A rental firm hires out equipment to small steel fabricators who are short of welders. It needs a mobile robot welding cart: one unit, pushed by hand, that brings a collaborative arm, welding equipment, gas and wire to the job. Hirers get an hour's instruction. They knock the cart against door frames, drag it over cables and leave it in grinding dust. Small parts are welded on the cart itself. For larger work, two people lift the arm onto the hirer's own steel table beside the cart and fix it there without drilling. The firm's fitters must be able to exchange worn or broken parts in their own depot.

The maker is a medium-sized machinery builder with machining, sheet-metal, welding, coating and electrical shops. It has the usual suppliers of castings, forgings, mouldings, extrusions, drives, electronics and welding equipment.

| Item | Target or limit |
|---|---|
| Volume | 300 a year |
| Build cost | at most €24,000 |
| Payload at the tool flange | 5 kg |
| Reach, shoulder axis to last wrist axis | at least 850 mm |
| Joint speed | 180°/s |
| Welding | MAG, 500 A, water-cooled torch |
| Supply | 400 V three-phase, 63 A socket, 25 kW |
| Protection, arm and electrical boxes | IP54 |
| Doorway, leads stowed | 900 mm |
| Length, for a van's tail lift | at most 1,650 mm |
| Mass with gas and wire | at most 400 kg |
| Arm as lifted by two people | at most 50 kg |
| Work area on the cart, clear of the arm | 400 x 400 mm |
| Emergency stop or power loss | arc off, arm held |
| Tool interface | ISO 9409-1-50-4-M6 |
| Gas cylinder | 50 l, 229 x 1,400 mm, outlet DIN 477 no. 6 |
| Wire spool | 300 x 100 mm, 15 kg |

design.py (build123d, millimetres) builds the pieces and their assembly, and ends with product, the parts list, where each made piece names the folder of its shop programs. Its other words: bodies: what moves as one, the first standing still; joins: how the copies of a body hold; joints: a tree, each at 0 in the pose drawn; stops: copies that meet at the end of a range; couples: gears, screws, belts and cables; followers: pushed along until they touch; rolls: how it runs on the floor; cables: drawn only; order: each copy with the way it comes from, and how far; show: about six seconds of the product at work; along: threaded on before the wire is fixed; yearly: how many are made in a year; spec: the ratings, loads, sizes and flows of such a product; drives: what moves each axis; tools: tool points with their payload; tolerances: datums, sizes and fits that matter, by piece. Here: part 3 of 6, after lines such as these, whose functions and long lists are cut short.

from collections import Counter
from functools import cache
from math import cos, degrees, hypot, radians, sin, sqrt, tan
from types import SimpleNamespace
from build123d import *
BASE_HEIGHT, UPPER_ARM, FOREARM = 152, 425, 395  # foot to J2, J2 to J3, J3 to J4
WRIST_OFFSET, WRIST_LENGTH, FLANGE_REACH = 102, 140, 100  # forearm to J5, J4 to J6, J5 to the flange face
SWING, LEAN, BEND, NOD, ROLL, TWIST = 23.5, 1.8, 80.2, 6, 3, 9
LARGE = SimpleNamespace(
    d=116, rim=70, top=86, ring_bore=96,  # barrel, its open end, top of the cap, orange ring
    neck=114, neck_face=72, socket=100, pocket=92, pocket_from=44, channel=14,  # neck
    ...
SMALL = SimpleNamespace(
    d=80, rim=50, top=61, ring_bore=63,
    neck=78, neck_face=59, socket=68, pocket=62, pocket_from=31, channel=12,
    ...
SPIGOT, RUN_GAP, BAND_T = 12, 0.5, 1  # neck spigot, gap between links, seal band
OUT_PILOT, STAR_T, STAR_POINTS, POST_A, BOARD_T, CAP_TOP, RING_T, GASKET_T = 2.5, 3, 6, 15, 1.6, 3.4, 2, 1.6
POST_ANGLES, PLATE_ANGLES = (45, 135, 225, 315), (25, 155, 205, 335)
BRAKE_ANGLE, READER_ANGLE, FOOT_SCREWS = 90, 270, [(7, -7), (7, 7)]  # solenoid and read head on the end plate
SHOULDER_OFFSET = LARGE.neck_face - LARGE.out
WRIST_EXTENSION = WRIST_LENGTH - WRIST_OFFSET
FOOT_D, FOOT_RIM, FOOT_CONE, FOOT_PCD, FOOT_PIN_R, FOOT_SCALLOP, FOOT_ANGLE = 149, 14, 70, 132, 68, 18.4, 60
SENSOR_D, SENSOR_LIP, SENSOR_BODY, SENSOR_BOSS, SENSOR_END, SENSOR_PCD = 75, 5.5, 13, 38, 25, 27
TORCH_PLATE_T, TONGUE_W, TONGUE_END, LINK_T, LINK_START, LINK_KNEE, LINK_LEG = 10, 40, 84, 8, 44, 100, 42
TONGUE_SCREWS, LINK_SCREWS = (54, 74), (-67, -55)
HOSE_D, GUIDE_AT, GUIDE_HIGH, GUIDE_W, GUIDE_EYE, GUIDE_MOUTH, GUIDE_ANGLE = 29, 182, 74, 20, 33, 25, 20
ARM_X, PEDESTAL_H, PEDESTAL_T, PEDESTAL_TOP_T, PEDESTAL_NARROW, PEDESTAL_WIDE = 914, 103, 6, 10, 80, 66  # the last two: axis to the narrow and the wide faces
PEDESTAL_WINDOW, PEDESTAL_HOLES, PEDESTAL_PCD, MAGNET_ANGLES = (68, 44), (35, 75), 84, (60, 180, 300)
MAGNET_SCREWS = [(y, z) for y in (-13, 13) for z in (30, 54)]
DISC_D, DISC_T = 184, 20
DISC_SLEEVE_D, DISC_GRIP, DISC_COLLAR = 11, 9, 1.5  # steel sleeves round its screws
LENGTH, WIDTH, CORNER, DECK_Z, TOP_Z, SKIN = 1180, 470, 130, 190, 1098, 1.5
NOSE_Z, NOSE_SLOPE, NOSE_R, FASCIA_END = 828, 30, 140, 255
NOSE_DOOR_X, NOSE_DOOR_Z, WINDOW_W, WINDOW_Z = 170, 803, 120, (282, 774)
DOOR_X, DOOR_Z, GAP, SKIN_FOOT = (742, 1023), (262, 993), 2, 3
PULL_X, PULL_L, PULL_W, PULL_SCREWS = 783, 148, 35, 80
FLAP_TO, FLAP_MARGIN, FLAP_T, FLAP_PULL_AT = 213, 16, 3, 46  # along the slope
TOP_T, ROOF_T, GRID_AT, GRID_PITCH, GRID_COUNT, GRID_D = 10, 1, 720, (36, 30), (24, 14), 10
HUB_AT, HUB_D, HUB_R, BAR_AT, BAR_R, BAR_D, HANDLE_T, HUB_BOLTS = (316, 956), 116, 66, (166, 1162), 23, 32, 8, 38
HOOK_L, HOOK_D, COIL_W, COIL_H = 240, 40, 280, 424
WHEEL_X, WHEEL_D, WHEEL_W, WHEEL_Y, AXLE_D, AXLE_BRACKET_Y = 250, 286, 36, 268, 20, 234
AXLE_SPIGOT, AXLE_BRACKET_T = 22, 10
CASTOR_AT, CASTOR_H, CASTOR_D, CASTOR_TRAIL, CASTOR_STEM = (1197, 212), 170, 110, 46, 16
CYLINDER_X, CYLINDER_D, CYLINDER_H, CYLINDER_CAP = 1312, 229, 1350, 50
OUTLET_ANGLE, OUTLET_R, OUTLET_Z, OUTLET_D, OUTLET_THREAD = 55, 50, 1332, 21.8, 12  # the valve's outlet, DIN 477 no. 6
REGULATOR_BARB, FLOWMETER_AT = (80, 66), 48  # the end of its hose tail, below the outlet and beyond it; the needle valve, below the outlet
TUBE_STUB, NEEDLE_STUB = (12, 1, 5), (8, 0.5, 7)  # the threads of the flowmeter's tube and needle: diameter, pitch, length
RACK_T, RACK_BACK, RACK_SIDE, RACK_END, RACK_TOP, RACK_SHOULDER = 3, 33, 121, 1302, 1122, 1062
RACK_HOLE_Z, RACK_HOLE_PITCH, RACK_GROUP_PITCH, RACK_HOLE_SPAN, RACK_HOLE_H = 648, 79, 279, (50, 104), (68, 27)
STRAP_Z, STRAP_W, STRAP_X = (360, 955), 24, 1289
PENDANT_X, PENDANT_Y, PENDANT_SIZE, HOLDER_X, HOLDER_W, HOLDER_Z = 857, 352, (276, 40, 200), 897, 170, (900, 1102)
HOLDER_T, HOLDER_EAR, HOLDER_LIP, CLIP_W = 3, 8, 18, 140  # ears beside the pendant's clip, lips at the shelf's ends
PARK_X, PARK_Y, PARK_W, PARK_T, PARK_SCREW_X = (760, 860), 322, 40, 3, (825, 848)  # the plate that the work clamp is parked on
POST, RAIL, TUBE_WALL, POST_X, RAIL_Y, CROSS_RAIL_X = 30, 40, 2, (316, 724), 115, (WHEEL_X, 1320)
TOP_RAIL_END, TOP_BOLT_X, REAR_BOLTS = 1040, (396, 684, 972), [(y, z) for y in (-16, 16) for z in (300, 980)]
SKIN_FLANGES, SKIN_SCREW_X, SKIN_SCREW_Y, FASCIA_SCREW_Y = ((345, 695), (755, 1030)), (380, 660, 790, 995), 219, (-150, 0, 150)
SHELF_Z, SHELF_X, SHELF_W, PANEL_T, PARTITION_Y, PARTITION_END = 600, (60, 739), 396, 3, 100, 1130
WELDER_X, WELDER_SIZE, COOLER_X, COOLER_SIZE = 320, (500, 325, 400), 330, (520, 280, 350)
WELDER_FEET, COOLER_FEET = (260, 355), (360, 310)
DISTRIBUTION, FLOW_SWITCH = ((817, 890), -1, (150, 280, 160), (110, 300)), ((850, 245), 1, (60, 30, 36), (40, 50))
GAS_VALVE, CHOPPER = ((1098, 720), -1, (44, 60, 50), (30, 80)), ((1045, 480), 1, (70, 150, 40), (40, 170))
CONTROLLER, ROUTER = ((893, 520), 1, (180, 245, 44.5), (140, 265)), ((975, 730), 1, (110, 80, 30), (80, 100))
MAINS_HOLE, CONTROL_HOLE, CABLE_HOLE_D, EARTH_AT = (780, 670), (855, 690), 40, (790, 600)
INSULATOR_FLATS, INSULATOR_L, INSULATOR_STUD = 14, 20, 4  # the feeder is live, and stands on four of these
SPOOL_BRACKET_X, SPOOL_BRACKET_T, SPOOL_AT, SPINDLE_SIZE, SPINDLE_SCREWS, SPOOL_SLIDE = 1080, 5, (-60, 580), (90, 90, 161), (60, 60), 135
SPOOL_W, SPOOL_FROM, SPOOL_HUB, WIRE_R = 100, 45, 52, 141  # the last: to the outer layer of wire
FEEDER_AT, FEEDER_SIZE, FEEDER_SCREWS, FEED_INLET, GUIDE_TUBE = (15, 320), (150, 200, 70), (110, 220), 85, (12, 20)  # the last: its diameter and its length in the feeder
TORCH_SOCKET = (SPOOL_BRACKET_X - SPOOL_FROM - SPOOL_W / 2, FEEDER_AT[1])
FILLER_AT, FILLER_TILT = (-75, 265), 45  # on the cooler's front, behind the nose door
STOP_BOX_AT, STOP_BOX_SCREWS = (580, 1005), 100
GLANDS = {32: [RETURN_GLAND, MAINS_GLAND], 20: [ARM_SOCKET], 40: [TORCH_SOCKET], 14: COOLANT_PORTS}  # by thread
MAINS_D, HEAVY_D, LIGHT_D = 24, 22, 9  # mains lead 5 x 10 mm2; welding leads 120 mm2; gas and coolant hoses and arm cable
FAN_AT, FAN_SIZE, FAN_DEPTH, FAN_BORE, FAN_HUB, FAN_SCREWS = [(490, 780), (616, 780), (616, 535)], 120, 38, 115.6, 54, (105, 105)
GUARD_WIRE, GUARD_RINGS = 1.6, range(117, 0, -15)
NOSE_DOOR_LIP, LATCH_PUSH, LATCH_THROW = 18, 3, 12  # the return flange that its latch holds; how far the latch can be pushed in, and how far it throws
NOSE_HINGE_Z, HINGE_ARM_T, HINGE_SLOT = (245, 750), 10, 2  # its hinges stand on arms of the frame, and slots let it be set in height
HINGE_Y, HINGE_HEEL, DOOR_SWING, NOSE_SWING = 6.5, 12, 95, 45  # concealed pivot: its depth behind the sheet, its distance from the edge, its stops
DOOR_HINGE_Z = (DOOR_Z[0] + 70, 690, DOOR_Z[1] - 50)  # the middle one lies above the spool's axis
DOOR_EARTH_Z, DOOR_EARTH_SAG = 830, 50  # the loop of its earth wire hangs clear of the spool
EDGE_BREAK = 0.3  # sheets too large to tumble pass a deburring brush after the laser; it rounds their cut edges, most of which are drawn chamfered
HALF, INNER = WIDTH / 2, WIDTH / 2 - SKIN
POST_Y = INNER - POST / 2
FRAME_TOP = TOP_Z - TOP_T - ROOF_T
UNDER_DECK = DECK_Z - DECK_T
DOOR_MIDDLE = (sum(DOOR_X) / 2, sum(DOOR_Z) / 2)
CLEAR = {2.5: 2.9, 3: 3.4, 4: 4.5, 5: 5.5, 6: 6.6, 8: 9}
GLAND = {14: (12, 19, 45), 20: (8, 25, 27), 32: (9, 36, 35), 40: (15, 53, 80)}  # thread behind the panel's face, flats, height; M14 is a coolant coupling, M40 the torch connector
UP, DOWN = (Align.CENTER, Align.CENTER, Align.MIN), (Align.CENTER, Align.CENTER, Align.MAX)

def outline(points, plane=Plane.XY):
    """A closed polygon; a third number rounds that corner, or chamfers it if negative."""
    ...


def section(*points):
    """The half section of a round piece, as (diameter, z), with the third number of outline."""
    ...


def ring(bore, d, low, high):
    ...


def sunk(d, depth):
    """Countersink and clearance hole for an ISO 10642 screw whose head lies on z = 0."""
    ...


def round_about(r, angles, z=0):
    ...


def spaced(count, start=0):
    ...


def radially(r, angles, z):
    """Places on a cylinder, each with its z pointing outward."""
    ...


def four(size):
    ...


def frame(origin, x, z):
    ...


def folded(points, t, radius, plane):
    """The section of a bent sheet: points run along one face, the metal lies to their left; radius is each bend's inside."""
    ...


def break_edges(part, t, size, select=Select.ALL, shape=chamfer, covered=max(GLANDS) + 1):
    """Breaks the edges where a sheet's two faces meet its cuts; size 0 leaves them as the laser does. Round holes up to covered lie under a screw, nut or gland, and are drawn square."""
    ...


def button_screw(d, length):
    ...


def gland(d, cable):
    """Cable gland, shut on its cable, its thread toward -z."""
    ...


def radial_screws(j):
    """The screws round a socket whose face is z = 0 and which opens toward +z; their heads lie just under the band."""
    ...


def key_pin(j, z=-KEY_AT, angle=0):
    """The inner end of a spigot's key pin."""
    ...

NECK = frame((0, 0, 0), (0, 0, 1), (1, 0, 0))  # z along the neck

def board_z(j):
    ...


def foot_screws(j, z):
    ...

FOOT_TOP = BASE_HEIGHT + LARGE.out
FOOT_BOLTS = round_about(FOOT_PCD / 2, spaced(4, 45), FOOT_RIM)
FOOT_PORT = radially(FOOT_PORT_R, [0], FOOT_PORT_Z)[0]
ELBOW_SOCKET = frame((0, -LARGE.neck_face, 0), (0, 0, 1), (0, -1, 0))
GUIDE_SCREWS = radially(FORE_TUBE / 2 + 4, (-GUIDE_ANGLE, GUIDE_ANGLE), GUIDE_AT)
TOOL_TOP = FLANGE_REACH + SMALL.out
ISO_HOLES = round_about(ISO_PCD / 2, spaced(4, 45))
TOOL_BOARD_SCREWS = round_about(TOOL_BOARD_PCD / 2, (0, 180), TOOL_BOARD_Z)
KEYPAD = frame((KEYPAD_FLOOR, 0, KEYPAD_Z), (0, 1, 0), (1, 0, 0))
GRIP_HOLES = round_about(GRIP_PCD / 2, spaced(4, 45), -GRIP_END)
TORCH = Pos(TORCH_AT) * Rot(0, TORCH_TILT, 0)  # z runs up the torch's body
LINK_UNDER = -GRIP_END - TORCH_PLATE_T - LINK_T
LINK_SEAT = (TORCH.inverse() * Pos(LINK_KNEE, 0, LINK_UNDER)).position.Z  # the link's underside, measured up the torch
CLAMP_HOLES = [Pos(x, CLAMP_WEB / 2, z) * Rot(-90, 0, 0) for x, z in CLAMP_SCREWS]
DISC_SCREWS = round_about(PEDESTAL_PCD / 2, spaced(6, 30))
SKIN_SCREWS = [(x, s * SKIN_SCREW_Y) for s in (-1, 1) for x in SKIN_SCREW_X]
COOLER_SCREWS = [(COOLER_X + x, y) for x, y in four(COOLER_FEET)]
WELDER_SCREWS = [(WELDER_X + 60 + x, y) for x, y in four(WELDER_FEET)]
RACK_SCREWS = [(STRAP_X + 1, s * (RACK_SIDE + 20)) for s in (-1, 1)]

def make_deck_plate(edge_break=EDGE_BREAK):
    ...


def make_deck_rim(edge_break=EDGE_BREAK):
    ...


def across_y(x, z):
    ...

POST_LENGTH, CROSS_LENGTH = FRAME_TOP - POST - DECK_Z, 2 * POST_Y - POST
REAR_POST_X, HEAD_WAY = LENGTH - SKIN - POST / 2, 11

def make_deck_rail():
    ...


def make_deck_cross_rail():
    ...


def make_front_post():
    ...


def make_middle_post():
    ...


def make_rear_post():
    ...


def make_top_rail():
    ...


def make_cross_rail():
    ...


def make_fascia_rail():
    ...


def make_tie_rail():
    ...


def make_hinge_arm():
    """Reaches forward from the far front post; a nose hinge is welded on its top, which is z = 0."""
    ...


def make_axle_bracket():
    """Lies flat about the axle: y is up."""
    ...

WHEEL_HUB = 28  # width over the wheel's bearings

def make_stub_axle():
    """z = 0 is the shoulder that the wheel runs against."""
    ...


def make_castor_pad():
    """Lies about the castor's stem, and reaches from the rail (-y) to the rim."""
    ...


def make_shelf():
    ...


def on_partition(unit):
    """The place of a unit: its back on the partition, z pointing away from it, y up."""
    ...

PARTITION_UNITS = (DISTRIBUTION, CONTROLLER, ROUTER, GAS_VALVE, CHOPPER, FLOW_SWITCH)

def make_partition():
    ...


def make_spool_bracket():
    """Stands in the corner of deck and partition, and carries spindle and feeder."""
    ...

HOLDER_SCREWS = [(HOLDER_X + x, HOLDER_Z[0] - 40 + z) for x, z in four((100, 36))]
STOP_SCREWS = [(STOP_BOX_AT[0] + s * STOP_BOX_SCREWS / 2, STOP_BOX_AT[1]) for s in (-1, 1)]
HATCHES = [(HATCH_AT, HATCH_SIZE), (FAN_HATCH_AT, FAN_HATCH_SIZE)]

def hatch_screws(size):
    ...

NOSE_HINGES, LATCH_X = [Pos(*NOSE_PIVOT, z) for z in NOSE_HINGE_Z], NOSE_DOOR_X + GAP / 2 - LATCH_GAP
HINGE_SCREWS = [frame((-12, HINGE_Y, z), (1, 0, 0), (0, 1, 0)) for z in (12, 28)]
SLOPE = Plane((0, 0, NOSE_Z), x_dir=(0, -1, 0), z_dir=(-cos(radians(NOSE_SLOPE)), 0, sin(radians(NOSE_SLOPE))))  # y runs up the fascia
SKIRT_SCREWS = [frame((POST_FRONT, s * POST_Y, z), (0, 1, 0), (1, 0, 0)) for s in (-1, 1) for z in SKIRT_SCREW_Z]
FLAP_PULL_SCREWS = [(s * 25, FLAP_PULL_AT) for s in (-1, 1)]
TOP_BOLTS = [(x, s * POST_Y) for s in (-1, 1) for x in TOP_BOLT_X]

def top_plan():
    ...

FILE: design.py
def make_top_plate(edge_break=EDGE_BREAK):
    grid = [(GRID_AT + p.position.X, p.position.Y) for p in GridLocations(*GRID_PITCH, *GRID_COUNT).locations]
    rounding = lambda x, y: hypot(max(x - LENGTH + CORNER, 0), max(abs(y) - HALF + CORNER, 0))
    grid = [p for p in grid if rounding(*p) < CORNER - 15]
    plan = top_plan().face()
    with BuildPart() as part:
        extrude(Pos(0, 0, TOP_Z - TOP_T) * Face(plan.outer_wire(), [Wire.make_circle(GRID_D / 2, Plane((*p, 0))) for p in grid]), amount=TOP_T, dir=(0, 0, 1))
        break_edges(part, TOP_T, edge_break, covered=0)
        with Locations([(*p, TOP_Z) for p in TOP_BOLTS]):
            add(sunk(6, TOP_T), mode=Mode.SUBTRACT)
    return part.part


def make_roof_sheet():
    """Shuts the top plate's holes against spatter"""
    with BuildPart() as part:
        extrude(Pos(0, 0, FRAME_TOP) * top_plan(), amount=ROOF_T, dir=(0, 0, 1))
        with Locations([(*p, FRAME_TOP) for p in TOP_BOLTS]):
            Hole(3.5)
    return part.part


BAR_FROM_HUB = (BAR_AT[0] - HUB_AT[0], BAR_AT[1] - HUB_AT[1])


def handle_arm(outside, edge_break):
    """Lies flat about its hub, from z = 0 to its thickness; the bolts' heads are sunk in the face at z = outside."""
    reach = hypot(*BAR_FROM_HUB)
    way = Vector(BAR_FROM_HUB) / reach
    along = (HUB_R - BAR_R) / reach
    sides = [way * along + Vector(-way.Y, way.X) * s * sqrt(1 - along ** 2) for s in (-1, 1)]
    with BuildPart() as part:
        with BuildSketch():
            Circle(HUB_R)
            with Locations(BAR_FROM_HUB):
                Circle(BAR_R)
            add(outline([tuple(p)[:2] for p in (sides[0] * HUB_R, way * reach + sides[0] * BAR_R, way * reach + sides[1] * BAR_R, sides[1] * HUB_R)]))
        extrude(amount=HANDLE_T)
        break_edges(part, HANDLE_T, edge_break)
        with Locations([Pos(0, s * HUB_BOLTS, outside) * Rot(0 if outside else 180, 0, 0) for s in (-1, 1)]):
            add(sunk(8, HANDLE_T), mode=Mode.SUBTRACT)
    return part.part


def make_near_handle_arm(edge_break=EDGE_BREAK):
    return handle_arm(HANDLE_T, edge_break)


def make_far_handle_arm(edge_break=EDGE_BREAK):
    return handle_arm(0, edge_break)


def round_tube(d, wall, length):
    with BuildPart() as part:
        with BuildSketch():
            Circle(d / 2)
            Circle(d / 2 - wall, mode=Mode.SUBTRACT)
        extrude(amount=length)
    return part.part


def make_handle_bar():
    return round_tube(BAR_D, 3, WIDTH)


def make_cable_hook():
    return round_tube(HOOK_D, 3, HOOK_L)


def make_hub_cover():
    with BuildPart() as part:
        Cylinder(HUB_D / 2, 2, align=UP)
    return part.part


def make_hook_plate():
    with BuildPart() as part:
        Cylinder(HUB_D / 2, 4, align=UP)
    return part.part


RACK_FACE = LENGTH + RACK_T
RACK_CORNER = RACK_FACE + RACK_SIDE - RACK_BACK
RACK_WING = (RACK_SIDE - RACK_BACK) * sqrt(2)
STRAP_SCREWS = [(s, z + dz) for z in STRAP_Z for s in (-1, 1) for dz in (-7, 7)]


def make_cylinder_rack():
    low = DECK_Z + 2 * RACK_T
    with BuildPart() as part:
        extrude(folded([(RACK_END, -RACK_SIDE), (RACK_CORNER, -RACK_SIDE), (RACK_FACE, -RACK_BACK), (RACK_FACE, 0)], RACK_T, RACK_T, Plane.XY.offset(low)), amount=RACK_TOP - low)
        wing = Plane((RACK_FACE, -RACK_BACK, 0), x_dir=(1, -1, 0), z_dir=(-1, -1, 0))
        with BuildSketch(wing):
            add(outline([(4, RACK_TOP), (RACK_WING - 4, RACK_SHOULDER), (RACK_WING + 50, RACK_SHOULDER), (RACK_WING + 50, RACK_TOP)]))
            for group in (-1, 0, 1):
                for k in (-1, 0, 1):
                    z, (a, b) = RACK_HOLE_Z + group * RACK_GROUP_PITCH + k * RACK_HOLE_PITCH, RACK_HOLE_H[::1 if (group + k) % 2 == 0 else -1]
                    add(outline([(RACK_HOLE_SPAN[0], z - a / 2, 2), (RACK_HOLE_SPAN[1], z - b / 2, 2), (RACK_HOLE_SPAN[1], z + b / 2, 2), (RACK_HOLE_SPAN[0], z + a / 2, 2)]))
        extrude(amount=30, both=True, mode=Mode.SUBTRACT)
        with BuildSketch(Plane.XZ.offset(RACK_SIDE)):
            with Locations((RACK_END, RACK_SHOULDER)):
                Rectangle(48, 48)
            with Locations((RACK_END - 24, RACK_SHOULDER - 24)):
                Circle(24, mode=Mode.SUBTRACT)
            with Locations([(STRAP_X, z) for s, z in STRAP_SCREWS if s < 0]):
                Circle(CLEAR[5] / 2)
        extrude(amount=RACK_T, mode=Mode.SUBTRACT)
        with BuildSketch(Plane.YZ.offset(LENGTH)):
            with Locations((0, RACK_TOP)):
                RectangleRounded(26, 80, 5)
            with Locations([p for p in REAR_BOLTS if p[0] < 0]):
                Circle(CLEAR[6] / 2)
        extrude(amount=RACK_T, mode=Mode.SUBTRACT)
        extrude(folded([(-RACK_SIDE - 30, DECK_Z), (-RACK_SIDE, DECK_Z), (-RACK_SIDE, low + 5)], RACK_T, RACK_T, Plane.YZ.offset(RACK_END - 24)), amount=24)
        with Locations((*RACK_SCREWS[0], DECK_Z + RACK_T)):
            Hole(3, RACK_T)
        mirror(about=Plane.XZ)
    return part.part


PARK_Z = HOLDER_Z[0] - HOLDER_T


def make_pendant_holder():
    (low, top), upright, lip = HOLDER_Z, PENDANT_Y - HOLDER_T, HOLDER_X + HOLDER_W / 2 + HOLDER_T + 1
    with BuildPart() as part:
        extrude(folded([(upright, top + HOLDER_EAR), (upright, low), (HALF, low), (HALF, low - 75)], HOLDER_T, HOLDER_T, Plane.YZ.offset(HOLDER_X)), amount=HOLDER_W / 2)
        extrude(folded([(lip, low + HOLDER_LIP), (lip, low), (lip - 10, low)], HOLDER_T, HOLDER_T, Plane.XZ.offset(15 - upright)), amount=upright - HALF - 33)
        mirror(about=Plane.YZ.offset(HOLDER_X))
        with Locations((HOLDER_X, PENDANT_Y, top)):
            Box(CLIP_W + 2, 10, HOLDER_EAR, align=UP, mode=Mode.SUBTRACT)
        with Locations([across_y(x, z) for x, z in HOLDER_SCREWS]):
            Hole(CLEAR[5] / 2)
        with Locations([(x, PARK_Y, low) for x in PARK_SCREW_X]):
            Hole(2, HOLDER_T)
    return part.part


def make_clamp_park():
    """Keeps the parked work clamp off the earthed steel."""
    with BuildPart() as part:
        with BuildSketch(Plane.XY.offset(PARK_Z - PARK_T)):
            with Locations((sum(PARK_X) / 2, PARK_Y)):
                RectangleRounded(PARK_X[1] - PARK_X[0], PARK_W, 5)
            with Locations([(x, PARK_Y) for x in PARK_SCREW_X]):
                Circle(CLEAR[4] / 2, mode=Mode.SUBTRACT)
        extrude(amount=PARK_T)
    return part.part


# ---------------------------------------------------------------- bought parts of the cart
def make_hinge_leaf():
    """Concealed pivot hinge: z is its axis, +y points to the sheet, +x to the fixed side."""
    with BuildPart() as part:
        extrude(outline([(-4, 0), (-4, -23, 5), (24, -23, 5), (30, -8), (30, HINGE_Y), (18, HINGE_Y), (18, -17, 2), (2, -17), (2, 0)]), amount=6)
        extrude(outline([(18, HINGE_Y - 3), (36, HINGE_Y - 3), (36, HINGE_Y), (18, HINGE_Y)], Plane.XY.offset(-12)), amount=30)
        Cylinder(4.5, 6, align=UP)
        Hole(2.55)
    return part.part


def hinge_pivot(swing, shut=0):
    """The hinge's moving leaf, with a lug for each end of its swing."""
    with BuildPart() as part:
        extrude(outline([(-26, HINGE_Y), (-26, -2), (-9, -11), (11, -11), (11, HINGE_Y)], Plane.XY.offset(6.1)), amount=3)
        extrude(outline([(-26, HINGE_Y), (-26, HINGE_Y - 5), (2, HINGE_Y - 5), (2, HINGE_Y)], Plane.XY.offset(6.1)), amount=28)
        revolve(section((0, 7), (5, 7), (5, -0.1), (8, -0.1), (8, -2), (0, -2)), Axis.Z)
        with BuildSketch(Plane.XY.offset(1)):
            add(Rot(0, 0, shut) * outline([(-8, -10), (-4, -10), (-4, -6), (-8, -6)]))
            add(Rot(0, 0, swing) * outline([(2, -10), (5.4, -10), (5.4, -6), (2, -6)]))
        extrude(amount=5.1)
        with Locations(HINGE_SCREWS):
            Hole(2, 5)
    return part.part


LATCH_AXIS = Pos(0, -9, 0) * Rot(0, 90, 0)


def make_door_catch():
    """Push latch on the fixed sheet's inside (y = 0); the shut door's return flange is x = 0. It lets go when pushed in by 2.5, and its face then stops the door."""
    with BuildPart() as part:
        extrude(outline([(LATCH_PUSH, 0), (LATCH_PUSH, -18), (LATCH_PUSH + 54, -18), (LATCH_PUSH + 54, 0)]), amount=17, both=True)
        with Locations(LATCH_AXIS):
            add(ring(0, 11.2, 0, 20), mode=Mode.SUBTRACT)
            add(ring(0, 13.2, 20 - LATCH_THROW, 23 + LATCH_PUSH), mode=Mode.SUBTRACT)
    return part.part


def make_catch_plunger():
    """Its magnet holds the door shut; let go, its spring throws the door ajar."""
    with BuildPart() as part:
        with Locations(LATCH_AXIS):
            add(ring(0, 11, 0, 20))
            add(ring(0, 13, 20, 23))
    return part.part


def make_post_catch():
    with BuildPart() as part:
        Box(16, 14, 40, align=(Align.MIN, Align.MIN, Align.CENTER))
    return part.part

COVER_D, COVER_HUB, SECTOR_D, SECTOR_COUNT, SECTOR_DEPTH = 212, 36, 182, 4, 2


def make_wheel():
    """z = 0 is its inner face. Tyre, plastic centre and two ball bearings are one solid"""
    cover = COVER_D
    with BuildPart() as part:
        revolve(section((AXLE_D, 0), (70, 0), (70, 8), (cover, 8), (cover + 16, 0), (WHEEL_D, 0, 7), (WHEEL_D, WHEEL_W, 9), (cover + 38, WHEEL_W), (cover + 30, WHEEL_W - 3),
                        (cover, WHEEL_W - 3), (cover, WHEEL_HUB + 2), (cover + 1.2, WHEEL_HUB + 2), (cover + 1.2, WHEEL_HUB), (AXLE_D, WHEEL_HUB)), Axis.Z)
    return part.part


def make_wheel_cover():
    """Its bead snaps into the groove in the wheel."""
    low = WHEEL_HUB
    with BuildPart() as part:
        revolve(section((COVER_D - 1, low), (COVER_D + 1, low + 1.5), (COVER_D + 1, low + 2), (COVER_D, low + 2), (COVER_D, low + 7, 2), (COVER_HUB, low + 7),
                        (COVER_HUB, low + 9, 1), (0, low + 9), (0, low + 7), (30, low + 7), (30, low)), Axis.Z)
        sector = revolve(section((COVER_HUB, low + 7 - SECTOR_DEPTH), (SECTOR_D, low + 7 - SECTOR_DEPTH), (SECTOR_D, low + 7), (COVER_HUB, low + 7)), Axis.Z, 180 / SECTOR_COUNT, mode=Mode.PRIVATE)
        with PolarLocations(0, SECTOR_COUNT):
            add(sector, mode=Mode.SUBTRACT)
    return part.part


def make_castor_stem():
    """z = 0 is the face that bears on the pad."""
    with BuildPart() as part:
        revolve(section((0, 14), (CASTOR_STEM, 14), (CASTOR_STEM, 0), (20, 0), (20, -36.1), (34, -36.1), (34, -40), (0, -40)), Axis.Z)
        with BuildSketch():
            RegularPolygon(15, 6, major_radius=False)
        extrude(amount=-12)
    return part.part


CASTOR_AXLE = frame((CASTOR_TRAIL, 0, CASTOR_D / 2 - CASTOR_H), (1, 0, 0), (0, 1, 0))


def make_castor_fork():
    axle, top = CASTOR_D / 2 - CASTOR_H, -32
    with BuildPart() as part:
        extrude(outline([(-44, -26, 25), (62, -26), (62, 26), (-44, 26, 25)], Plane.XY.offset(top)), amount=axle, dir=(0, 0, 1))
        extrude(outline([(-41, -23, 22), (62, -23), (62, 23), (-41, 23, 22)], Plane.XY.offset(top - 4)), amount=axle, dir=(0, 0, 1), mode=Mode.SUBTRACT)
        extrude(outline([(-50, 0), (-50, -70), (-5, -76, 30), (26, -96, 20), (28, axle - 16, 12), (62, axle - 16, 12), (62, 0)], Plane.XZ), amount=40, both=True, mode=Mode.INTERSECT)
        add(ring(0, 76, top - 4, -12.1))
        Hole(10.05)
        with Locations(CASTOR_AXLE):
            Cylinder(6, 60)
            for s in (-1, 1):
                with Locations((0, 0, s * 32)):
                    Cylinder(9, 4)
        extrude(folded([(-27, axle - 16), (-27, axle + 68), (-46, axle + 68)], 3, 3, Plane.YZ.offset(CASTOR_TRAIL)), amount=15, both=True)  # brake pedal
    return part.part


def make_castor_wheel():
    with BuildPart() as part:
        revolve(section((12.1, -22.8), (28, -22.8), (28, -12), (72, -12), (76, -19), (CASTOR_D, -19, 6), (CASTOR_D, 19, 6), (76, 19), (72, 12), (28, 12), (28, 22.8), (12.1, 22.8)), Axis.Z)
    return part.part


OUTLET = radially(OUTLET_R, [OUTLET_ANGLE], OUTLET_Z)[0]


def make_gas_cylinder():
    with BuildPart() as part:
        revolve(section((0, 0), (CYLINDER_D, 0, 12), (CYLINDER_D, 1160, 130), (54, 1262, 110), (54, CYLINDER_H), (30, CYLINDER_H), (30, CYLINDER_H + 40), (0, CYLINDER_H + 40)), Axis.Z)
        with Locations(OUTLET):
            Cylinder(OUTLET_D / 2, 30, align=DOWN)
    return part.part


FLOWMETER = Pos(FLOWMETER_AT, 0, REGULATOR_BARB[1])
TUBE_SEAT, NEEDLE_SEAT = FLOWMETER * Pos(-9, 0, 0) * Rot(0, -90, 0), FLOWMETER * Pos(0, 0, 14)


def make_gas_regulator():
    """z = 0 is the face of the valve's outlet, x points down: union nut, body, gauge on top, and under it the flowmeter's block with its hose tail."""
    with BuildPart() as part:
        with BuildSketch(Plane.XY.offset(-OUTLET_THREAD)):
            RegularPolygon(15, 6, major_radius=False)
        extrude(amount=OUTLET_THREAD + 6)
        Cylinder(OUTLET_D / 2, OUTLET_THREAD, align=DOWN, mode=Mode.SUBTRACT)
        revolve(section((0, 6), (14, 6), (14, 12), (40, 12, 4), (40, 44, 4), (0, 44)), Axis.Z)
        with Locations(Pos(0, 0, 28) * Rot(0, 90, 0)):
            add(ring(0, 12, -24, FLOWMETER_AT))
        with Locations(Pos(-40, 0, 28) * Rot(90, 0, 0)):
            Cylinder(19, 18)
        with Locations((FLOWMETER_AT, 0, 18)):
            Box(18, 24, REGULATOR_BARB[1] - 4, align=UP)
        with Locations(FLOWMETER * Rot(0, 90, 0)):
            Cylinder(5.5, REGULATOR_BARB[0] - FLOWMETER_AT, align=UP)
        for seat, (d, _, length) in ((TUBE_SEAT, TUBE_STUB), (NEEDLE_SEAT, NEEDLE_STUB)):
            with Locations(seat):
                Cylinder(d / 2, length, align=DOWN, mode=Mode.SUBTRACT)
    return part.part


def make_flowmeter_tube():
    """Stands upright on the block; the float is read against a tick for each 5 l/min."""
    with BuildPart() as part:
        revolve(section((0, 0), (22, 0), (22, 88, 6), (0, 88)), Axis.Z)
        Cylinder(TUBE_STUB[0] / 2, TUBE_STUB[2], align=DOWN)
        with Locations([(0, 0, 16 + 10 * k) for k in range(7)]):
            add(ring(21.4, 23, 0, 0.6), mode=Mode.SUBTRACT)
    return part.part


def make_flow_knob():
    """Turns the needle valve; its packing keeps it where it is set."""
    d, _, length = NEEDLE_STUB
    with BuildPart() as part:
        revolve(section((0, -length), (d, -length), (d, 4), (22, 4), (22, 18, 2), (0, 18)), Axis.Z)
        with Locations((0, 0, 4)), PolarLocations(12, 8):
            Cylinder(2.5, 14, align=UP, mode=Mode.SUBTRACT)
    return part.part


def make_cylinder_cap():
    with BuildPart() as part:
        with BuildSketch():
            RegularPolygon(33, 6, major_radius=False, rotation=12)
        extrude(amount=CYLINDER_CAP)
        chamfer(part.faces().sort_by(Axis.Z)[-1].edges(), 2)
        Cylinder(15.05, 42, align=UP, mode=Mode.SUBTRACT)
    return part.part


def make_cylinder_strap():
    """Webbing with a tapped steel end at each side; z = 0 is its middle."""
    r, end = CYLINDER_D / 2, RACK_END - CYLINDER_X
    with BuildPart() as part:
        with BuildSketch():
            Circle(r + 2)
            with Locations((end, 0)):
                Rectangle(-end, 2 * r + 4, align=(Align.MIN, Align.CENTER))
            with Locations((end, 0)):
                Rectangle(2 * r, 4 * r, align=(Align.MIN, Align.CENTER), mode=Mode.INTERSECT)
            Circle(r, mode=Mode.SUBTRACT)
            Rectangle(-2 * end, 2 * r, mode=Mode.SUBTRACT)
            with Locations([(STRAP_X - CYLINDER_X + 2, s * (RACK_SIDE + r + 0.5) / 2) for s in (-1, 1)]):
                Rectangle(26, RACK_SIDE - r - 0.5)
        extrude(amount=STRAP_W / 2, both=True)
        with Locations([across_y(STRAP_X - CYLINDER_X, z) for z in (-7, 7)]):
            Hole(2.5)
        with Locations(Rot(0, 0, 70) * Pos(r + 1, 0, 0)):  # buckle
            Box(8, 36, STRAP_W + 8, align=(Align.MIN, Align.CENTER, Align.CENTER))
    return part.part


def ears(size, holes, d, t=2):
    """The mounting plate of a bought box."""
    with BuildPart() as part:
        with BuildSketch():
            RectangleRounded(max(size[0], holes[0] + 3 * d), max(size[1], holes[1] + 3 * d), 3)
            with Locations(four(holes)):
                Circle(CLEAR[d] / 2, mode=Mode.SUBTRACT)
        extrude(amount=t)
    return part.part


def make_power_source():
    length, width, high = WELDER_SIZE
    panel = Plane((-length / 2, 0, high - 190), x_dir=(0, -1, 0), z_dir=SLOPE.z_dir)
    with BuildPart() as part:
        with Locations((60, 0)):
            add(ears((0, 0), WELDER_FEET, 5))
        extrude(outline([(-length / 2, 0), (length / 2, 0), (length / 2, high, 12), (-length / 2 + 190 * tan(radians(NOSE_SLOPE)), high, 12), (-length / 2, high - 190)], Plane.XZ),
                amount=width / 2, both=True)
        with BuildSketch(panel):
            with Locations((0, 108)):
                RectangleRounded(width - 50, 160, 12)
        extrude(amount=-6, mode=Mode.SUBTRACT)
        with BuildSketch(panel.offset(-6)):
            with Locations([(s * 24, 140) for s in (-1, 1)]):
                Circle(14)
            with Locations([(x, 70) for x in (-90, -30, 30, 90)]):
                RectangleRounded(36, 18, 3)
        extrude(amount=10)
        with Locations([Pos(length / 2, y, 70) * Rot(0, 90, 0) for y in (-70, 70)]):  # welding sockets
            Cylinder(17, 14, align=UP)
    return part.part


def make_water_cooler():
    length, width, high = COOLER_SIZE
    with BuildPart() as part:
        add(ears((0, 0), COOLER_FEET, 5))
        with BuildSketch():
            RectangleRounded(length, width, 15)
        extrude(amount=high)
        with Locations(Pos(10 - length / 2, *FILLER_AT) * Rot(0, -FILLER_TILT, 0)):  # filler neck and cap
            Cylinder(19, 90)
            add(ring(0, 50, 42, 60))
        with Locations((-length / 2, -20, 70)):  # sight tank
            Cylinder(26, 220, align=UP)
    return part.part


def boxed(unit):
    (width, high, deep), holes = unit[-2:]
    with BuildPart() as part:
        add(ears((width, high), holes, 4))
        with BuildSketch():
            RectangleRounded(width, high, 4)
        extrude(amount=deep)
    return part.part


def make_distribution_box():
    with BuildPart() as part:
        add(boxed(DISTRIBUTION))
        with Locations((0, 50, DISTRIBUTION[2][2])):  # isolator
            Cylinder(30, 6, align=UP)
            Box(14, 54, 26, align=UP)
        with Locations((0, -60, DISTRIBUTION[2][2])), GridLocations(20, 70, 6, 2):  # breakers
            Box(17, 45, 12, align=UP)
    return part.part


FEED_LINE, FEED_OUTLET = SPOOL_FROM + SPOOL_W / 2 - INSULATOR_L, FEEDER_AT[0] + FEEDER_SIZE[0] / 2  # the wire, from the feeder's back; the y of the feeder's outlet


def make_wire_feeder():
    """Its back lies on z = 0, y is up, and the wire runs toward -x."""
    width, high, deep = FEEDER_SIZE
    with BuildPart() as part:
        add(boxed((FEEDER_SIZE, FEEDER_SCREWS)))
        with Locations((0, 0, deep)), GridLocations(52, 38.2, 2, 2):  # drive and pressure rolls
            Cylinder(18.5, 16, align=UP)
        with Locations((0, 48, deep)):  # pressure arm
            Box(130, 14, 18, align=UP)
        with Locations(Pos(56, 50, deep + 10) * Rot(-90, 0, 0)):  # tension knob
            Cylinder(9, 45, align=UP)
        with Locations((-width / 2, 0, deep)):  # outlet block; a pinch screw shuts its slit on the guide tube
            Box(GUIDE_TUBE[1] + 4, 36, 24, align=(Align.MIN, Align.CENTER, Align.MIN))
        with Locations((-width / 2, 0, FEED_LINE)):
            Box(GUIDE_TUBE[1], 1, 24, align=(Align.MIN, Align.CENTER, Align.MIN), mode=Mode.SUBTRACT)
        with Locations(Pos(10 - width / 2, 18, deep + 18) * Rot(-90, 0, 0)):
            Cylinder(4.25, 5, align=UP)
        with Locations(Pos(0, 0, FEED_LINE) * Rot(0, 90, 0)):
            add(ring(0, 9, 34, FEED_INLET))  # inlet guide
            add(ring(0, 9, -width / 2, -34))  # outlet guide, up to the rolls
            add(ring(0, GUIDE_TUBE[0], -width / 2, GUIDE_TUBE[1] - width / 2), mode=Mode.SUBTRACT)
            Cylinder(1, 2 * FEED_INLET, mode=Mode.SUBTRACT)
    return part.part


def make_torch_connector():
    """Euro socket with the hose's plug on it; z = 0 is the skin's face. Its straight, sleeved stem carries current, gas and the wire's guide tube from the feeder."""
    outlet = FEED_OUTLET - HALF
    with BuildPart() as part:
        add(gland(40, HOSE_D))
        revolve(section((0, 20), (HOSE_D + 1, 20), (HOSE_D + 1, -GLAND[40][0]), (24, -GLAND[40][0]), (24, outlet + 2), (GUIDE_TUBE[0], outlet + 2), (GUIDE_TUBE[0], outlet + 1 - GUIDE_TUBE[1], -1),
                        (0, outlet + 1 - GUIDE_TUBE[1])), Axis.Z)
        Hole(1)
    return part.part


def make_feeder_insulator():
    """Hexagonal, on z = 0; its stud and its tapped insert do not meet."""
    with BuildPart() as part:
        with BuildSketch():
            RegularPolygon(INSULATOR_FLATS / 2, 6, major_radius=False)
        extrude(amount=INSULATOR_L)
        Cylinder(2, INSULATOR_STUD, align=DOWN)
        with Locations((0, 0, INSULATOR_L)):
            Cylinder(2, 6, align=DOWN, mode=Mode.SUBTRACT)
    return part.part


def make_spool_spindle():
    with BuildPart() as part:
        add(ears(SPINDLE_SIZE, SPINDLE_SCREWS, 4))
        revolve(section((0, 0), (70, 0), (70, SPOOL_FROM), (SPOOL_HUB - 1, SPOOL_FROM), (SPOOL_HUB - 1, SPOOL_FROM + SPOOL_W + 0.5), (48, SPOOL_FROM + SPOOL_W + 0.5), (48, SPINDLE_SIZE[2]),
                        (0, SPINDLE_SIZE[2])), Axis.Z)
    return part.part


def make_spindle_nut():
    with BuildPart() as part:
        with BuildSketch(Plane.XY.offset(SPOOL_FROM + SPOOL_W + 0.5)):
            RegularPolygon(40, 8)
            Circle(24, mode=Mode.SUBTRACT)
        extrude(amount=14)
    return part.part


def make_wire_spool():
    low, high = SPOOL_FROM, SPOOL_FROM + SPOOL_W
    with BuildPart() as part:
        revolve(section((SPOOL_HUB, low), (300, low), (300, low + 5), (280, low + 5), (280, high - 5), (300, high - 5), (300, high), (SPOOL_HUB, high)), Axis.Z)
    return part.part


def make_fan():
    """It blows out through the hatch, which lies on z = 0. Frame, struts and hub; the blades are left out"""
    with BuildPart() as part:
        with BuildSketch():
            RectangleRounded(FAN_SIZE, FAN_SIZE, 6)
            Circle(FAN_BORE / 2, mode=Mode.SUBTRACT)
            with Locations(four(FAN_SCREWS)):
                Circle(2.15, mode=Mode.SUBTRACT)
        extrude(amount=FAN_DEPTH)
        Cylinder(FAN_HUB / 2, FAN_DEPTH - 2, align=UP)
        with PolarLocations(FAN_BORE / 4 + 1, 4):
            Box(FAN_BORE / 2, 5, 4.5, align=UP)
    return part.part


def make_fan_guard():
    """Rings on four spokes. Its round wire is drawn square"""
    with BuildPart() as part:
        with BuildSketch():
            for d in GUARD_RINGS:
                Circle((d + GUARD_WIRE) / 2)
                Circle((d - GUARD_WIRE) / 2, mode=Mode.SUBTRACT)
            with PolarLocations(39, 4, 45):
                Rectangle(66, 2 * GUARD_WIRE)
            with Locations(four(FAN_SCREWS)):
                Circle(5)
                Circle(3, mode=Mode.SUBTRACT)
        extrude(amount=GUARD_WIRE)
    return part.part


PLUG_R, PLUG_TAIL = 46, -150


def make_mains_plug():
    """IEC 60309, 63 A; its cable leaves toward -z."""
    with BuildPart() as part:
        revolve(section((MAINS_D, PLUG_TAIL), (44, PLUG_TAIL), (50, -84), (84, -50), (84, 13), (69.5, 13), (69.5, 80), (61.5, 80), (61.5, 13), (0, 13), (0, PLUG_TAIL + 20),
                        (MAINS_D, PLUG_TAIL + 20)), Axis.Z)
        with BuildSketch(Plane.XY.offset(-50)):
            RegularPolygon(PLUG_R, 8, major_radius=False, rotation=22.5)
        extrude(amount=63)
        with PolarLocations(18.25, 5):
            Cylinder(4, 76, align=UP)
    return part.part


def make_work_clamp():
    """Its jaws bite on a 3 mm plate under z = 0, from -x."""
    with BuildPart() as part:
        extrude(outline([(25, 0), (25, 7), (-25, 20), (-150, 34), (-150, 26), (-45, 8), (-45, -11), (-150, -25), (-150, -37), (-25, -23), (25, -10), (25, -3), (-4, -3), (-4, 0)], Plane.XZ),
                amount=12, both=True)
    return part.part


def make_earth_tab():
    with BuildPart() as part:
        Box(20, 12, 0.8, align=UP)
        with GridLocations(7.2, 0, 2, 1):
            Box(0.8, 6.3, 10, align=UP)
    return part.part


def make_earth_lug():
    with BuildPart() as part:
        with BuildSketch():
            with Locations((-4, 0)):
                SlotOverall(16, 8)
            Circle(2.15, mode=Mode.SUBTRACT)
        extrude(amount=0.8)
        with Locations(Pos(-11, 0, 3.3) * Rot(0, 90, 0)):
            Cylinder(3.2, 9)
            Hole(2.25)
    return part.part


def make_stop_box():
    """Its back lies on z = 0."""
    with BuildPart() as part:
        with BuildSketch():
            RectangleRounded(136, 60, 8)
        extrude(amount=42)
        with Locations([(x, 0, 42) for x in (5, 40)]):
            Cylinder(9, 5, align=UP)
        with Locations([(s * STOP_BOX_SCREWS / 2, 0) for s in (-1, 1)]):
            Cylinder(2, 10, align=UP, mode=Mode.SUBTRACT)
    return part.part


def make_stop_button():
    with BuildPart() as part:
        revolve(section((0, 42), (22, 42), (22, 54), (38, 54), (38, 66, 8), (0, 66)), Axis.Z)
    return part.part


def make_pendant_stop_button():
    with BuildPart() as part:
        revolve(section((0, 0), (16, 0), (16, 8), (26, 8), (26, 18, 6), (0, 18)), Axis.Z)
    return part.part


def make_pendant():
    """Hangs by its clip over the holder's top edge, which is z = 0; y = 0 is its back."""
    width, deep, high = PENDANT_SIZE
    with BuildPart() as part:
        with BuildSketch(Plane.XZ):
            with Locations((0, -high / 2 - 2)):
                RectangleRounded(width, high - 8, 18)
        extrude(amount=-deep)
        fillet(part.edges().filter_by(Axis.Y, reverse=True), 6)
        with BuildSketch(Plane.XZ.offset(2)):  # corner bumpers
            with Locations((0, -high / 2 - 2)):
                RectangleRounded(width + 6, high - 2, 21)
                Rectangle(width - 64, high, mode=Mode.SUBTRACT)
                Rectangle(width + 6, high - 72, mode=Mode.SUBTRACT)
        extrude(amount=-deep - 4)
        with Locations((38 - width / 2, 1, -high / 2)):  # enabling switch
            Box(20, 7, 50, align=(Align.CENTER, Align.MAX, Align.CENTER))
        with BuildSketch(Plane.XZ.offset(-deep)):  # screen
            with Locations((0, -high / 2 - 2)):
                RectangleRounded(220, 140, 4)
        extrude(amount=2, mode=Mode.SUBTRACT)
        extrude(outline([(8, -20), (8, 4, 3), (-10, 4, 3), (-10, -40), (-6, -40), (-6, 0), (-3, 0), (-3, -20)], Plane.YZ.offset(HOLDER_X - PENDANT_X)), amount=CLIP_W / 2, both=True)
        with Locations((HOLDER_X - PENDANT_X, 1, -high + 40)):  # buffer
            Box(60, 4, 20, align=(Align.CENTER, Align.MAX, Align.CENTER))
    return part.part


# ---------------------------------------------------------------- places
X, Y, Z = Vector(1, 0, 0), Vector(0, 1, 0), Vector(0, 0, 1)
HERE, OVER = Location(), Rot(180, 0, 0)
BASE = Pos(ARM_X, 0, TOP_Z)
MAGNETS = [BASE * Rot(0, 0, a) for a in MAGNET_ANGLES]
DISC = BASE * Pos(0, 0, PEDESTAL_H) * Rot(0, 0, FOOT_ANGLE)
FOOT = DISC * Pos(0, 0, DISC_T)
SHOULDER = BASE * Pos(0, 0, PEDESTAL_H + DISC_T + BASE_HEIGHT) * Rot(0, 0, SWING)
UPPER = SHOULDER * Rot(0, -LEAN, 0)
FORE = UPPER * Pos(0, 0, UPPER_ARM) * Rot(0, -BEND, 0)
WRIST_1 = FORE * Pos(0, -WRIST_OFFSET, FOREARM) * Rot(0, -NOD, 0)
WRIST_2 = WRIST_1 * Pos(0, 0, WRIST_LENGTH) * Rot(0, 0, -ROLL)
TOOL = WRIST_2 * frame((-FLANGE_REACH, 0, 0), Z, X) * Rot(0, 0, -TWIST)
JOINTS = [LARGE] * 3 + [SMALL] * 3
HOUSINGS = [SHOULDER * frame((0, 0, 0), -Y, Z), UPPER * frame((0, -SHOULDER_OFFSET, 0), Z, -Y), UPPER * frame((0, -SHOULDER_OFFSET, UPPER_ARM), -Z, -Y),
            FORE * frame((0, 0, FOREARM), -Z, Y), WRIST_1 * frame((0, 0, 0), Y, -Z), WRIST_2 * frame((0, 0, 0), -Z, X)]
LARGE_NECK, SMALL_NECK = Pos(LARGE.neck_face, 0, 0) * NECK, Pos(SMALL.neck_face, 0, 0) * NECK
# The socket that each joint's output sits in, then those that take the two tubes.
LARGE_SOCKETS = [FOOT * Pos(0, 0, FOOT_TOP), HOUSINGS[0] * LARGE_NECK, FORE * ELBOW_SOCKET, HOUSINGS[1] * LARGE_NECK, HOUSINGS[2] * LARGE_NECK]
SMALL_SOCKETS = [HOUSINGS[4] * SMALL_NECK, HOUSINGS[5] * SMALL_NECK, TOOL * Pos(0, 0, TOOL_TOP), HOUSINGS[3] * SMALL_NECK]
OUTPUTS = [s * Pos(0, 0, e - j.out) for s, j, e in zip(LARGE_SOCKETS[:3] + SMALL_SOCKETS[:3], JOINTS, (0, 0, 0, 0, WRIST_EXTENSION, 0))]
BIG, LITTLE, BIG_OUT, LITTLE_OUT, EVERY = HOUSINGS[:3], HOUSINGS[3:], OUTPUTS[:3], OUTPUTS[3:], list(zip(HOUSINGS, JOINTS))
LONG_FLANGE_BAND = OUTPUTS[4] * Pos(0, 0, SMALL.out)
KEY_PINS = [s * key_pin(j) for sockets, j in ((LARGE_SOCKETS, LARGE), (SMALL_SOCKETS, SMALL)) for s in sockets]
BRAKES = [h * round_about(j.pin_r, [BRAKE_ANGLE], j.plate_top)[0] for h, j in EVERY]
READERS = [h * round_about(j.pin_r, [READER_ANGLE], j.plate_top)[0] for h, j in EVERY]
BOARD_TOPS = [h * Pos(0, 0, board_z(j) + BOARD_T) for h, j in EVERY]
TORCH_PLACE, KEYS = TOOL * TORCH, TOOL * KEYPAD * Pos(0, 0, BOARD_T)

SIDES = (-1, 1)
WHEELS = [frame((WHEEL_X, s * WHEEL_Y, WHEEL_D / 2), X, s * Y) for s in SIDES]
CASTORS = [Pos(CASTOR_AT[0], s * CASTOR_AT[1], CASTOR_H) for s in SIDES]
DOOR = frame((DOOR_MIDDLE[0], -HALF, DOOR_MIDDLE[1]), X, -Y)
PULL = DOOR * Pos(PULL_X - DOOR_MIDDLE[0], 0)
DOOR_CATCH = Pos(POST_X[1] + POST / 2, -INNER, DOOR_MIDDLE[1])
FLAP = SLOPE.location * Pos(0, 0, -SKIN)
DOOR_HINGES = [frame((DOOR_X[1] - GAP / 2 - HINGE_HEEL, HINGE_Y - INNER, z), X, -Z) for z in DOOR_HINGE_Z]
FLAP_HINGES = [FLAP * frame((x, FLAP_TO - HINGE_HEEL, -HINGE_Y), Y, X) for x in (-135, 100)]
GLAND_PLACES = {d: [frame((x, HALF, z), X, Y) for x, z in places] for d, places in GLANDS.items()}
HATCH, FAN_HATCH = HATCH_PLACES = [frame((x, HALF, z), X, Y) for (x, z), size in HATCHES]
HATCH_HOLES = [place * Pos(x, y) for place, (middle, size) in zip(HATCH_PLACES, HATCHES) for x, y in hatch_screws(size)]
FANS = [frame((x, HALF, z), X, -Y) for x, z in FAN_AT]
GUARDS = [fan * Pos(0, 0, -SKIN) * OVER for fan in FANS]
GROMMETS = [on_partition((hole, -1)) for hole in (MAINS_HOLE, CONTROL_HOLE, TORCH_SOCKET)]
FEEDER = frame((SPOOL_BRACKET_X - INSULATOR_L, *FEEDER_AT), -Y, -X)
INSULATORS = [FEEDER * Pos(x, y, -INSULATOR_L) for x, y in four(FEEDER_SCREWS)]
ARM_PORTS = [FOOT * FOOT_PORT, *GLAND_PLACES[20]]
LATCH = frame((LATCH_X, -INNER, sum(WINDOW_Z) / 2), X, -Z)
SPINDLE = frame((SPOOL_BRACKET_X, *SPOOL_AT), Y, -X)
CYLINDER = Pos(CYLINDER_X, 0, DECK_Z)
RAIL_PLUGS = [frame((x, s * POST_Y, FRAME_TOP - POST / 2), Z, out) for x, out in ((FASCIA_END, -X), (TOP_RAIL_END, X)) for s in SIDES]
# The plug is parked on the pendant holder's shelf, the clamp on the plate under it
MAINS_PLUG = frame((HOLDER_X, HALF + 8 + PLUG_R, HOLDER_Z[0] + PLUG_R), Z, X)
WORK_CLAMP = Pos(PARK_X[0], PARK_Y, PARK_Z)
# The piece that each earth tab is welded to, and where
EARTH_TABS = [("Partition-1", on_partition(((1105, 800), -1))), ("Partition-1", on_partition(((770, 800), 1))), ("Fascia-1", frame((FASCIA_END - 10.5, 170, TOP_Z - SKIN), Y, -Z)),
              ("Far skin-1", frame((770, INNER, 850), X, -Y)), ("Far skin-1", frame((240, INNER, 640), X, -Y)), ("Near skin-1", frame((1038, -INNER, DOOR_EARTH_Z), X, Y)),
              ("Side door-1", frame((975, -INNER, DOOR_EARTH_Z), X, Y)), ("Nose door-1", frame((140, INNER, 660), X, -Y)), ("Service hatch-1", frame((790, HALF, 760), X, -Y)),
              ("Fan hatch-1", frame((660, HALF, 680), X, -Y))]
STOP_BOX = frame((STOP_BOX_AT[0], HALF, STOP_BOX_AT[1]), X, Y)
PENDANT = Pos(PENDANT_X, PENDANT_Y + 3, HOLDER_Z[1])
HUB_BOLT_PLACES = [frame((HUB_AT[0], s * (HALF + HANDLE_T), HUB_AT[1] + dz), X, s * Y) for s in SIDES for dz in (-HUB_BOLTS, HUB_BOLTS)]
RACK_BOLT_PLACES = [frame((RACK_FACE, y, z), Y, X) for y, z in REAR_BOLTS]
TOP_BOLT_PLACES = [Pos(x, y, TOP_Z) for x, y in TOP_BOLTS]
TONGUE_PLACES = [TOOL * Pos(x, 0, LINK_UNDER) * OVER for x in TONGUE_SCREWS]
EARTH = on_partition((EARTH_AT, -1))


def along_x(x, y, z):
    return frame((x, y, z), Z, X)


def along_y(x, y, z):
    return frame((x, y, z), Z, Y)


def each(places, pattern):
    return [a * b for a in places for b in pattern]


def nuts_for(bolts, grip):
    return [b * Pos(0, 0, -grip) * OVER for b in bolts]


# Where the screws of each kind sit; their z points to the driver.
SCREWS = {
    "Large reducer screw": each(BIG, [p * OVER for p in round_about(LARGE.gear_pcd / 2, spaced(LARGE.gear_count), LARGE.seat - LARGE.gear_flange_t)]),
    "Small reducer screw": each(LITTLE, [p * OVER for p in round_about(SMALL.gear_pcd / 2, spaced(SMALL.gear_count), SMALL.seat - SMALL.gear_flange_t)]),
    "Large output screw": each(BIG_OUT, [p * OVER for p in round_about(LARGE.out_pcd / 2, spaced(LARGE.gear_count), LARGE.out - SPIGOT + LARGE.out_sink)]),
    "Small output screw": each(LITTLE_OUT, [p * OVER for p in round_about(SMALL.out_pcd / 2, spaced(SMALL.gear_count), SMALL.out - SPIGOT + SMALL.out_sink)]),
    "Large rotor screw": each(BIG, round_about(LARGE.in_pcd / 2, spaced(6), LARGE.plate_top + 0.5 + STAR_T)),
    "Small rotor screw": each(LITTLE, round_about(SMALL.in_pcd / 2, spaced(6), SMALL.plate_top + 0.5 + STAR_T)),
    "Large plate screw": each(BIG, round_about(LARGE.plate_pcd / 2, PLATE_ANGLES, LARGE.plate_top)),
    "Small plate screw": each(LITTLE, round_about(SMALL.plate_pcd / 2, PLATE_ANGLES, SMALL.plate_top)),
    "Bracket screw": [h * p for h, j in EVERY for p in foot_screws(j, j.plate_top + 2)],
    "Board post": [h * p for h, j in EVERY for p in round_about(j.post_r, POST_ANGLES, j.plate_top)],
    "Large cap post": each(BIG, round_about(LARGE.post_r, POST_ANGLES, board_z(LARGE) + BOARD_T)),
    "Small cap post": each(LITTLE, round_about(SMALL.post_r, POST_ANGLES, board_z(SMALL) + BOARD_T)),
    "Cap screw": [h * p for h, j in EVERY for p in round_about(j.post_r, POST_ANGLES, j.top)],
    "Large neck screw": each(LARGE_SOCKETS, radial_screws(LARGE)),
    "Small neck screw": each(SMALL_SOCKETS, radial_screws(SMALL)),
    "Guide screw": [FORE * p * Pos(0, 0, -0.3) for p in GUIDE_SCREWS],
    "Tool board screw": [TOOL * p * Pos(0, 0, BOARD_T) for p in TOOL_BOARD_SCREWS],
    "Sensor screw": [TOOL * p * Pos(0, 0, 7 - SENSOR_BODY) * OVER for p in ISO_HOLES],
    "Grip screw": [TOOL * p * OVER for p in round_about(SENSOR_PCD / 2, spaced(4, 45), -SENSOR_END - 6)],
    "Torch plate screw": [TOOL * p * Pos(0, 0, -TORCH_PLATE_T) * OVER for p in GRIP_HOLES],
    "Tongue screw": TONGUE_PLACES,
    "Link screw": [TORCH_PLACE * Pos(x, 0, LINK_SEAT + LINK_T) for x in LINK_SCREWS],
    "Clamp screw": each([TORCH_PLACE], CLAMP_HOLES),
    "Foot bolt": each([FOOT], FOOT_BOLTS),
    "Disc screw": [DISC * p * Pos(0, 0, DISC_GRIP + DISC_COLLAR) for p in DISC_SCREWS],
    "Magnet screw": each(MAGNETS, [Pos(PEDESTAL_NARROW - PEDESTAL_T, y, z) * Rot(0, -90, 0) for y, z in MAGNET_SCREWS]),
    "Hinge screw": each(NOSE_HINGES, [p * Pos(0, 0, SKIN) for p in HINGE_SCREWS]),
    "Wheel screw": [w * Pos(0, 0, WHEEL_HUB + 2.3) for w in WHEELS],
    "Cooler screw": [Pos(x, y, DECK_Z + 2) for x, y in COOLER_SCREWS],
    "Power source screw": [Pos(x, y, SHELF_Z + PANEL_T + 2) for x, y in WELDER_SCREWS],
    "Feeder insulator": INSULATORS,
    "Box screw": ([on_partition(unit) * Pos(x, y, 2) for unit in PARTITION_UNITS for x, y in four(unit[3])] + each(INSULATORS, [Pos(0, 0, INSULATOR_L + 2)])
                  + [SPINDLE * Pos(x, y, 2) for x, y in four(SPINDLE_SCREWS)]),
    "Fan screw": each(GUARDS, [Pos(x, y, GUARD_WIRE) for x, y in four(FAN_SCREWS)]),
    "Hatch screw": each(HATCH_HOLES, [Pos(0, 0, SKIN)]),
    "Hatch nut": nuts_for(HATCH_HOLES, SKIN),
    "Park screw": [Pos(x, PARK_Y, PARK_Z - PARK_T) * OVER for x in PARK_SCREW_X],
    "Earth screw": [EARTH * Pos(0, 0, 1.3)],
    "Fascia screw": [frame((FASCIA_END + TUBE_WALL, y, FRAME_TOP - POST / 2), Y, X) for y in FASCIA_SCREW_Y],

    "Skirt screw": [p * Pos(0, 0, TUBE_WALL) for p in SKIRT_SCREWS], "Skirt nut": nuts_for(SKIRT_SCREWS, SKIN),
    "Skin screw": [Pos(x, y, UNDER_DECK) * OVER for x, y in SKIN_SCREWS],
    "Holder screw": [frame((x, HALF + HOLDER_T, z), X, Y) for x, z in HOLDER_SCREWS],
    "Stop box screw": [frame((x, INNER, z), X, -Y) for x, z in STOP_SCREWS],
    "Door pull screw": [PULL * Pos(0, s * PULL_SCREWS / 2, -SKIN) * OVER for s in SIDES],
    "Flap pull screw": [FLAP * Pos(x, y) * OVER for x, y in FLAP_PULL_SCREWS],
    "Rack foot screw": [Pos(x, y, DECK_Z + RACK_T) for x, y in RACK_SCREWS],
    "Strap screw": [frame((STRAP_X, s * (RACK_SIDE + RACK_T), z), X, s * Y) for s, z in STRAP_SCREWS],
    "Top bolt": TOP_BOLT_PLACES, "Top nut": nuts_for(TOP_BOLT_PLACES, TOP_T + ROOF_T),
    "Handle bolt": HUB_BOLT_PLACES, "Handle nut": nuts_for(HUB_BOLT_PLACES, HANDLE_T + SKIN),
    "Rack bolt": RACK_BOLT_PLACES, "Rack nut": nuts_for(RACK_BOLT_PLACES, RACK_T + SKIN),
    "Skin nut": [Pos(x, y, DECK_Z + SKIN) for x, y in SKIN_SCREWS],
    "Holder nut": [frame((x, INNER, z), X, -Y) for x, z in HOLDER_SCREWS],
    "Fascia nut": [frame((FASCIA_END - SKIN, y, FRAME_TOP - POST / 2), Y, -X) for y in FASCIA_SCREW_Y]}


if __name__ == "__main__":
    assembly = Compound(children=[
        HERE * make_deck_plate(),  # Deck plate-1
        HERE * make_deck_rim(),  # Deck rim-1
        *[place * piece for piece in [make_deck_rail()] for place in [along_x(CROSS_RAIL_X[0] + RAIL / 2, s * RAIL_Y, UNDER_DECK - RAIL / 2) for s in SIDES]],  # Deck rail
        *[place * piece for piece in [make_deck_cross_rail()] for place in [along_y(x, -AXLE_BRACKET_Y, UNDER_DECK - RAIL / 2) for x in CROSS_RAIL_X]],  # Deck cross rail
        *[place * piece for piece in [make_axle_bracket()] for place in [frame((WHEEL_X, y, WHEEL_D / 2), X, -Y) for y in (-AXLE_BRACKET_Y, AXLE_BRACKET_Y + AXLE_BRACKET_T)]],  # Axle bracket
        *[place * piece for piece in [make_stub_axle()] for place in WHEELS],  # Stub axle
        *[place * piece for piece in [make_castor_pad()] for place in [c * Rot(0, 0, a) for c, a in zip(CASTORS, (180, 0))]],  # Castor pad
        *[place * piece for piece in [make_front_post()] for place in [Pos(POST_X[0], s * POST_Y, DECK_Z) for s in SIDES]],  # Front post
        *[place * piece for piece in [make_middle_post()] for place in [Pos(POST_X[1], s * POST_Y, DECK_Z) for s in SIDES]],  # Middle post
        Pos(REAR_POST_X, 0, DECK_Z) * make_rear_post(),  # Rear post-1
        *[place * piece for piece in [make_top_rail()] for place in [along_x(FASCIA_END, s * POST_Y, FRAME_TOP - POST / 2) for s in SIDES]],  # Top rail
        *[place * piece for piece in [make_cross_rail()] for place in [along_y(x, -CROSS_LENGTH / 2, z - POST / 2) for x, z in ((POST_X[0], SHELF_Z), (POST_X[1], SHELF_Z), (POST_X[1], FRAME_TOP), (TOP_RAIL_END - POST / 2, FRAME_TOP))]],  # Cross rail
        frame((FASCIA_END + POST / 2, -CROSS_LENGTH / 2, FRAME_TOP - POST / 2), X, Y) * make_fascia_rail(),  # Fascia rail-1
        along_x(TOP_RAIL_END, 0, FRAME_TOP - POST / 2) * make_tie_rail(),  # Tie rail-1
        *[place * piece for piece in [make_hinge_arm()] for place in [Pos(0, 0, z) for z in NOSE_HINGE_Z]],  # Hinge arm
        HERE * make_shelf(),  # Shelf-1
        HERE * make_partition(),  # Partition-1
        HERE * make_spool_bracket(),  # Spool bracket-1
        *[place * piece for piece in [make_wheel()] for place in WHEELS],  # Wheel
        *[place * piece for piece in [make_wheel_cover()] for place in WHEELS],  # Wheel cover
        *[place * piece for piece in [ring(6.6, 26, 0, 2)] for place in [w * Pos(0, 0, WHEEL_HUB + 0.3) for w in WHEELS]],  # Wheel washer
        *[place * piece for piece in [button_screw(6, 12)] for place in SCREWS["Wheel screw"]],  # Wheel screw, thread lock
        *[place * piece for piece in [make_castor_stem()] for place in CASTORS],  # Castor stem
        *[place * piece for piece in [make_castor_fork()] for place in CASTORS],  # Castor fork
        *[place * piece for piece in [make_castor_wheel()] for place in [c * CASTOR_AXLE for c in CASTORS]],  # Castor wheel
        Pos(COOLER_X, 0, DECK_Z) * make_water_cooler(),  # Water cooler-1
        *[place * piece for piece in [button_screw(5, 8)] for place in SCREWS["Cooler screw"]],  # Cooler screw, thread lock
        Pos(WELDER_X, 0, SHELF_Z + PANEL_T) * make_power_source(),  # Power source-1
        *[place * piece for piece in [button_screw(5, 8)] for place in SCREWS["Power source screw"]],  # Power source screw, thread lock
        SPINDLE * make_spool_spindle(),  # Spool spindle-1
        SPINDLE * make_wire_spool(),  # Wire spool-1
        SPINDLE * make_spindle_nut(),  # Spindle nut-1
        *[place * piece for piece in [make_feeder_insulator()] for place in INSULATORS],  # Feeder insulator
        FEEDER * make_wire_feeder(),  # Wire feeder-1
        on_partition(DISTRIBUTION) * make_distribution_box(),  # Distribution box-1
        on_partition(CONTROLLER) * boxed(CONTROLLER),  # Robot controller-1
        on_partition(ROUTER) * boxed(ROUTER),  # Router-1
        on_partition(GAS_VALVE) * boxed(GAS_VALVE),  # Gas valve-1
        on_partition(CHOPPER) * boxed(CHOPPER),  # Brake chopper-1
        on_partition(FLOW_SWITCH) * boxed(FLOW_SWITCH),  # Flow switch-1
        *[place * piece for piece in [button_screw(4, 6)] for place in SCREWS["Box screw"]],  # Box screw, thread lock
        *[place * piece for piece in [make_fan()] for place in FANS],  # Fan
        *[place * piece for piece in [make_fan_guard()] for place in GUARDS],  # Fan guard
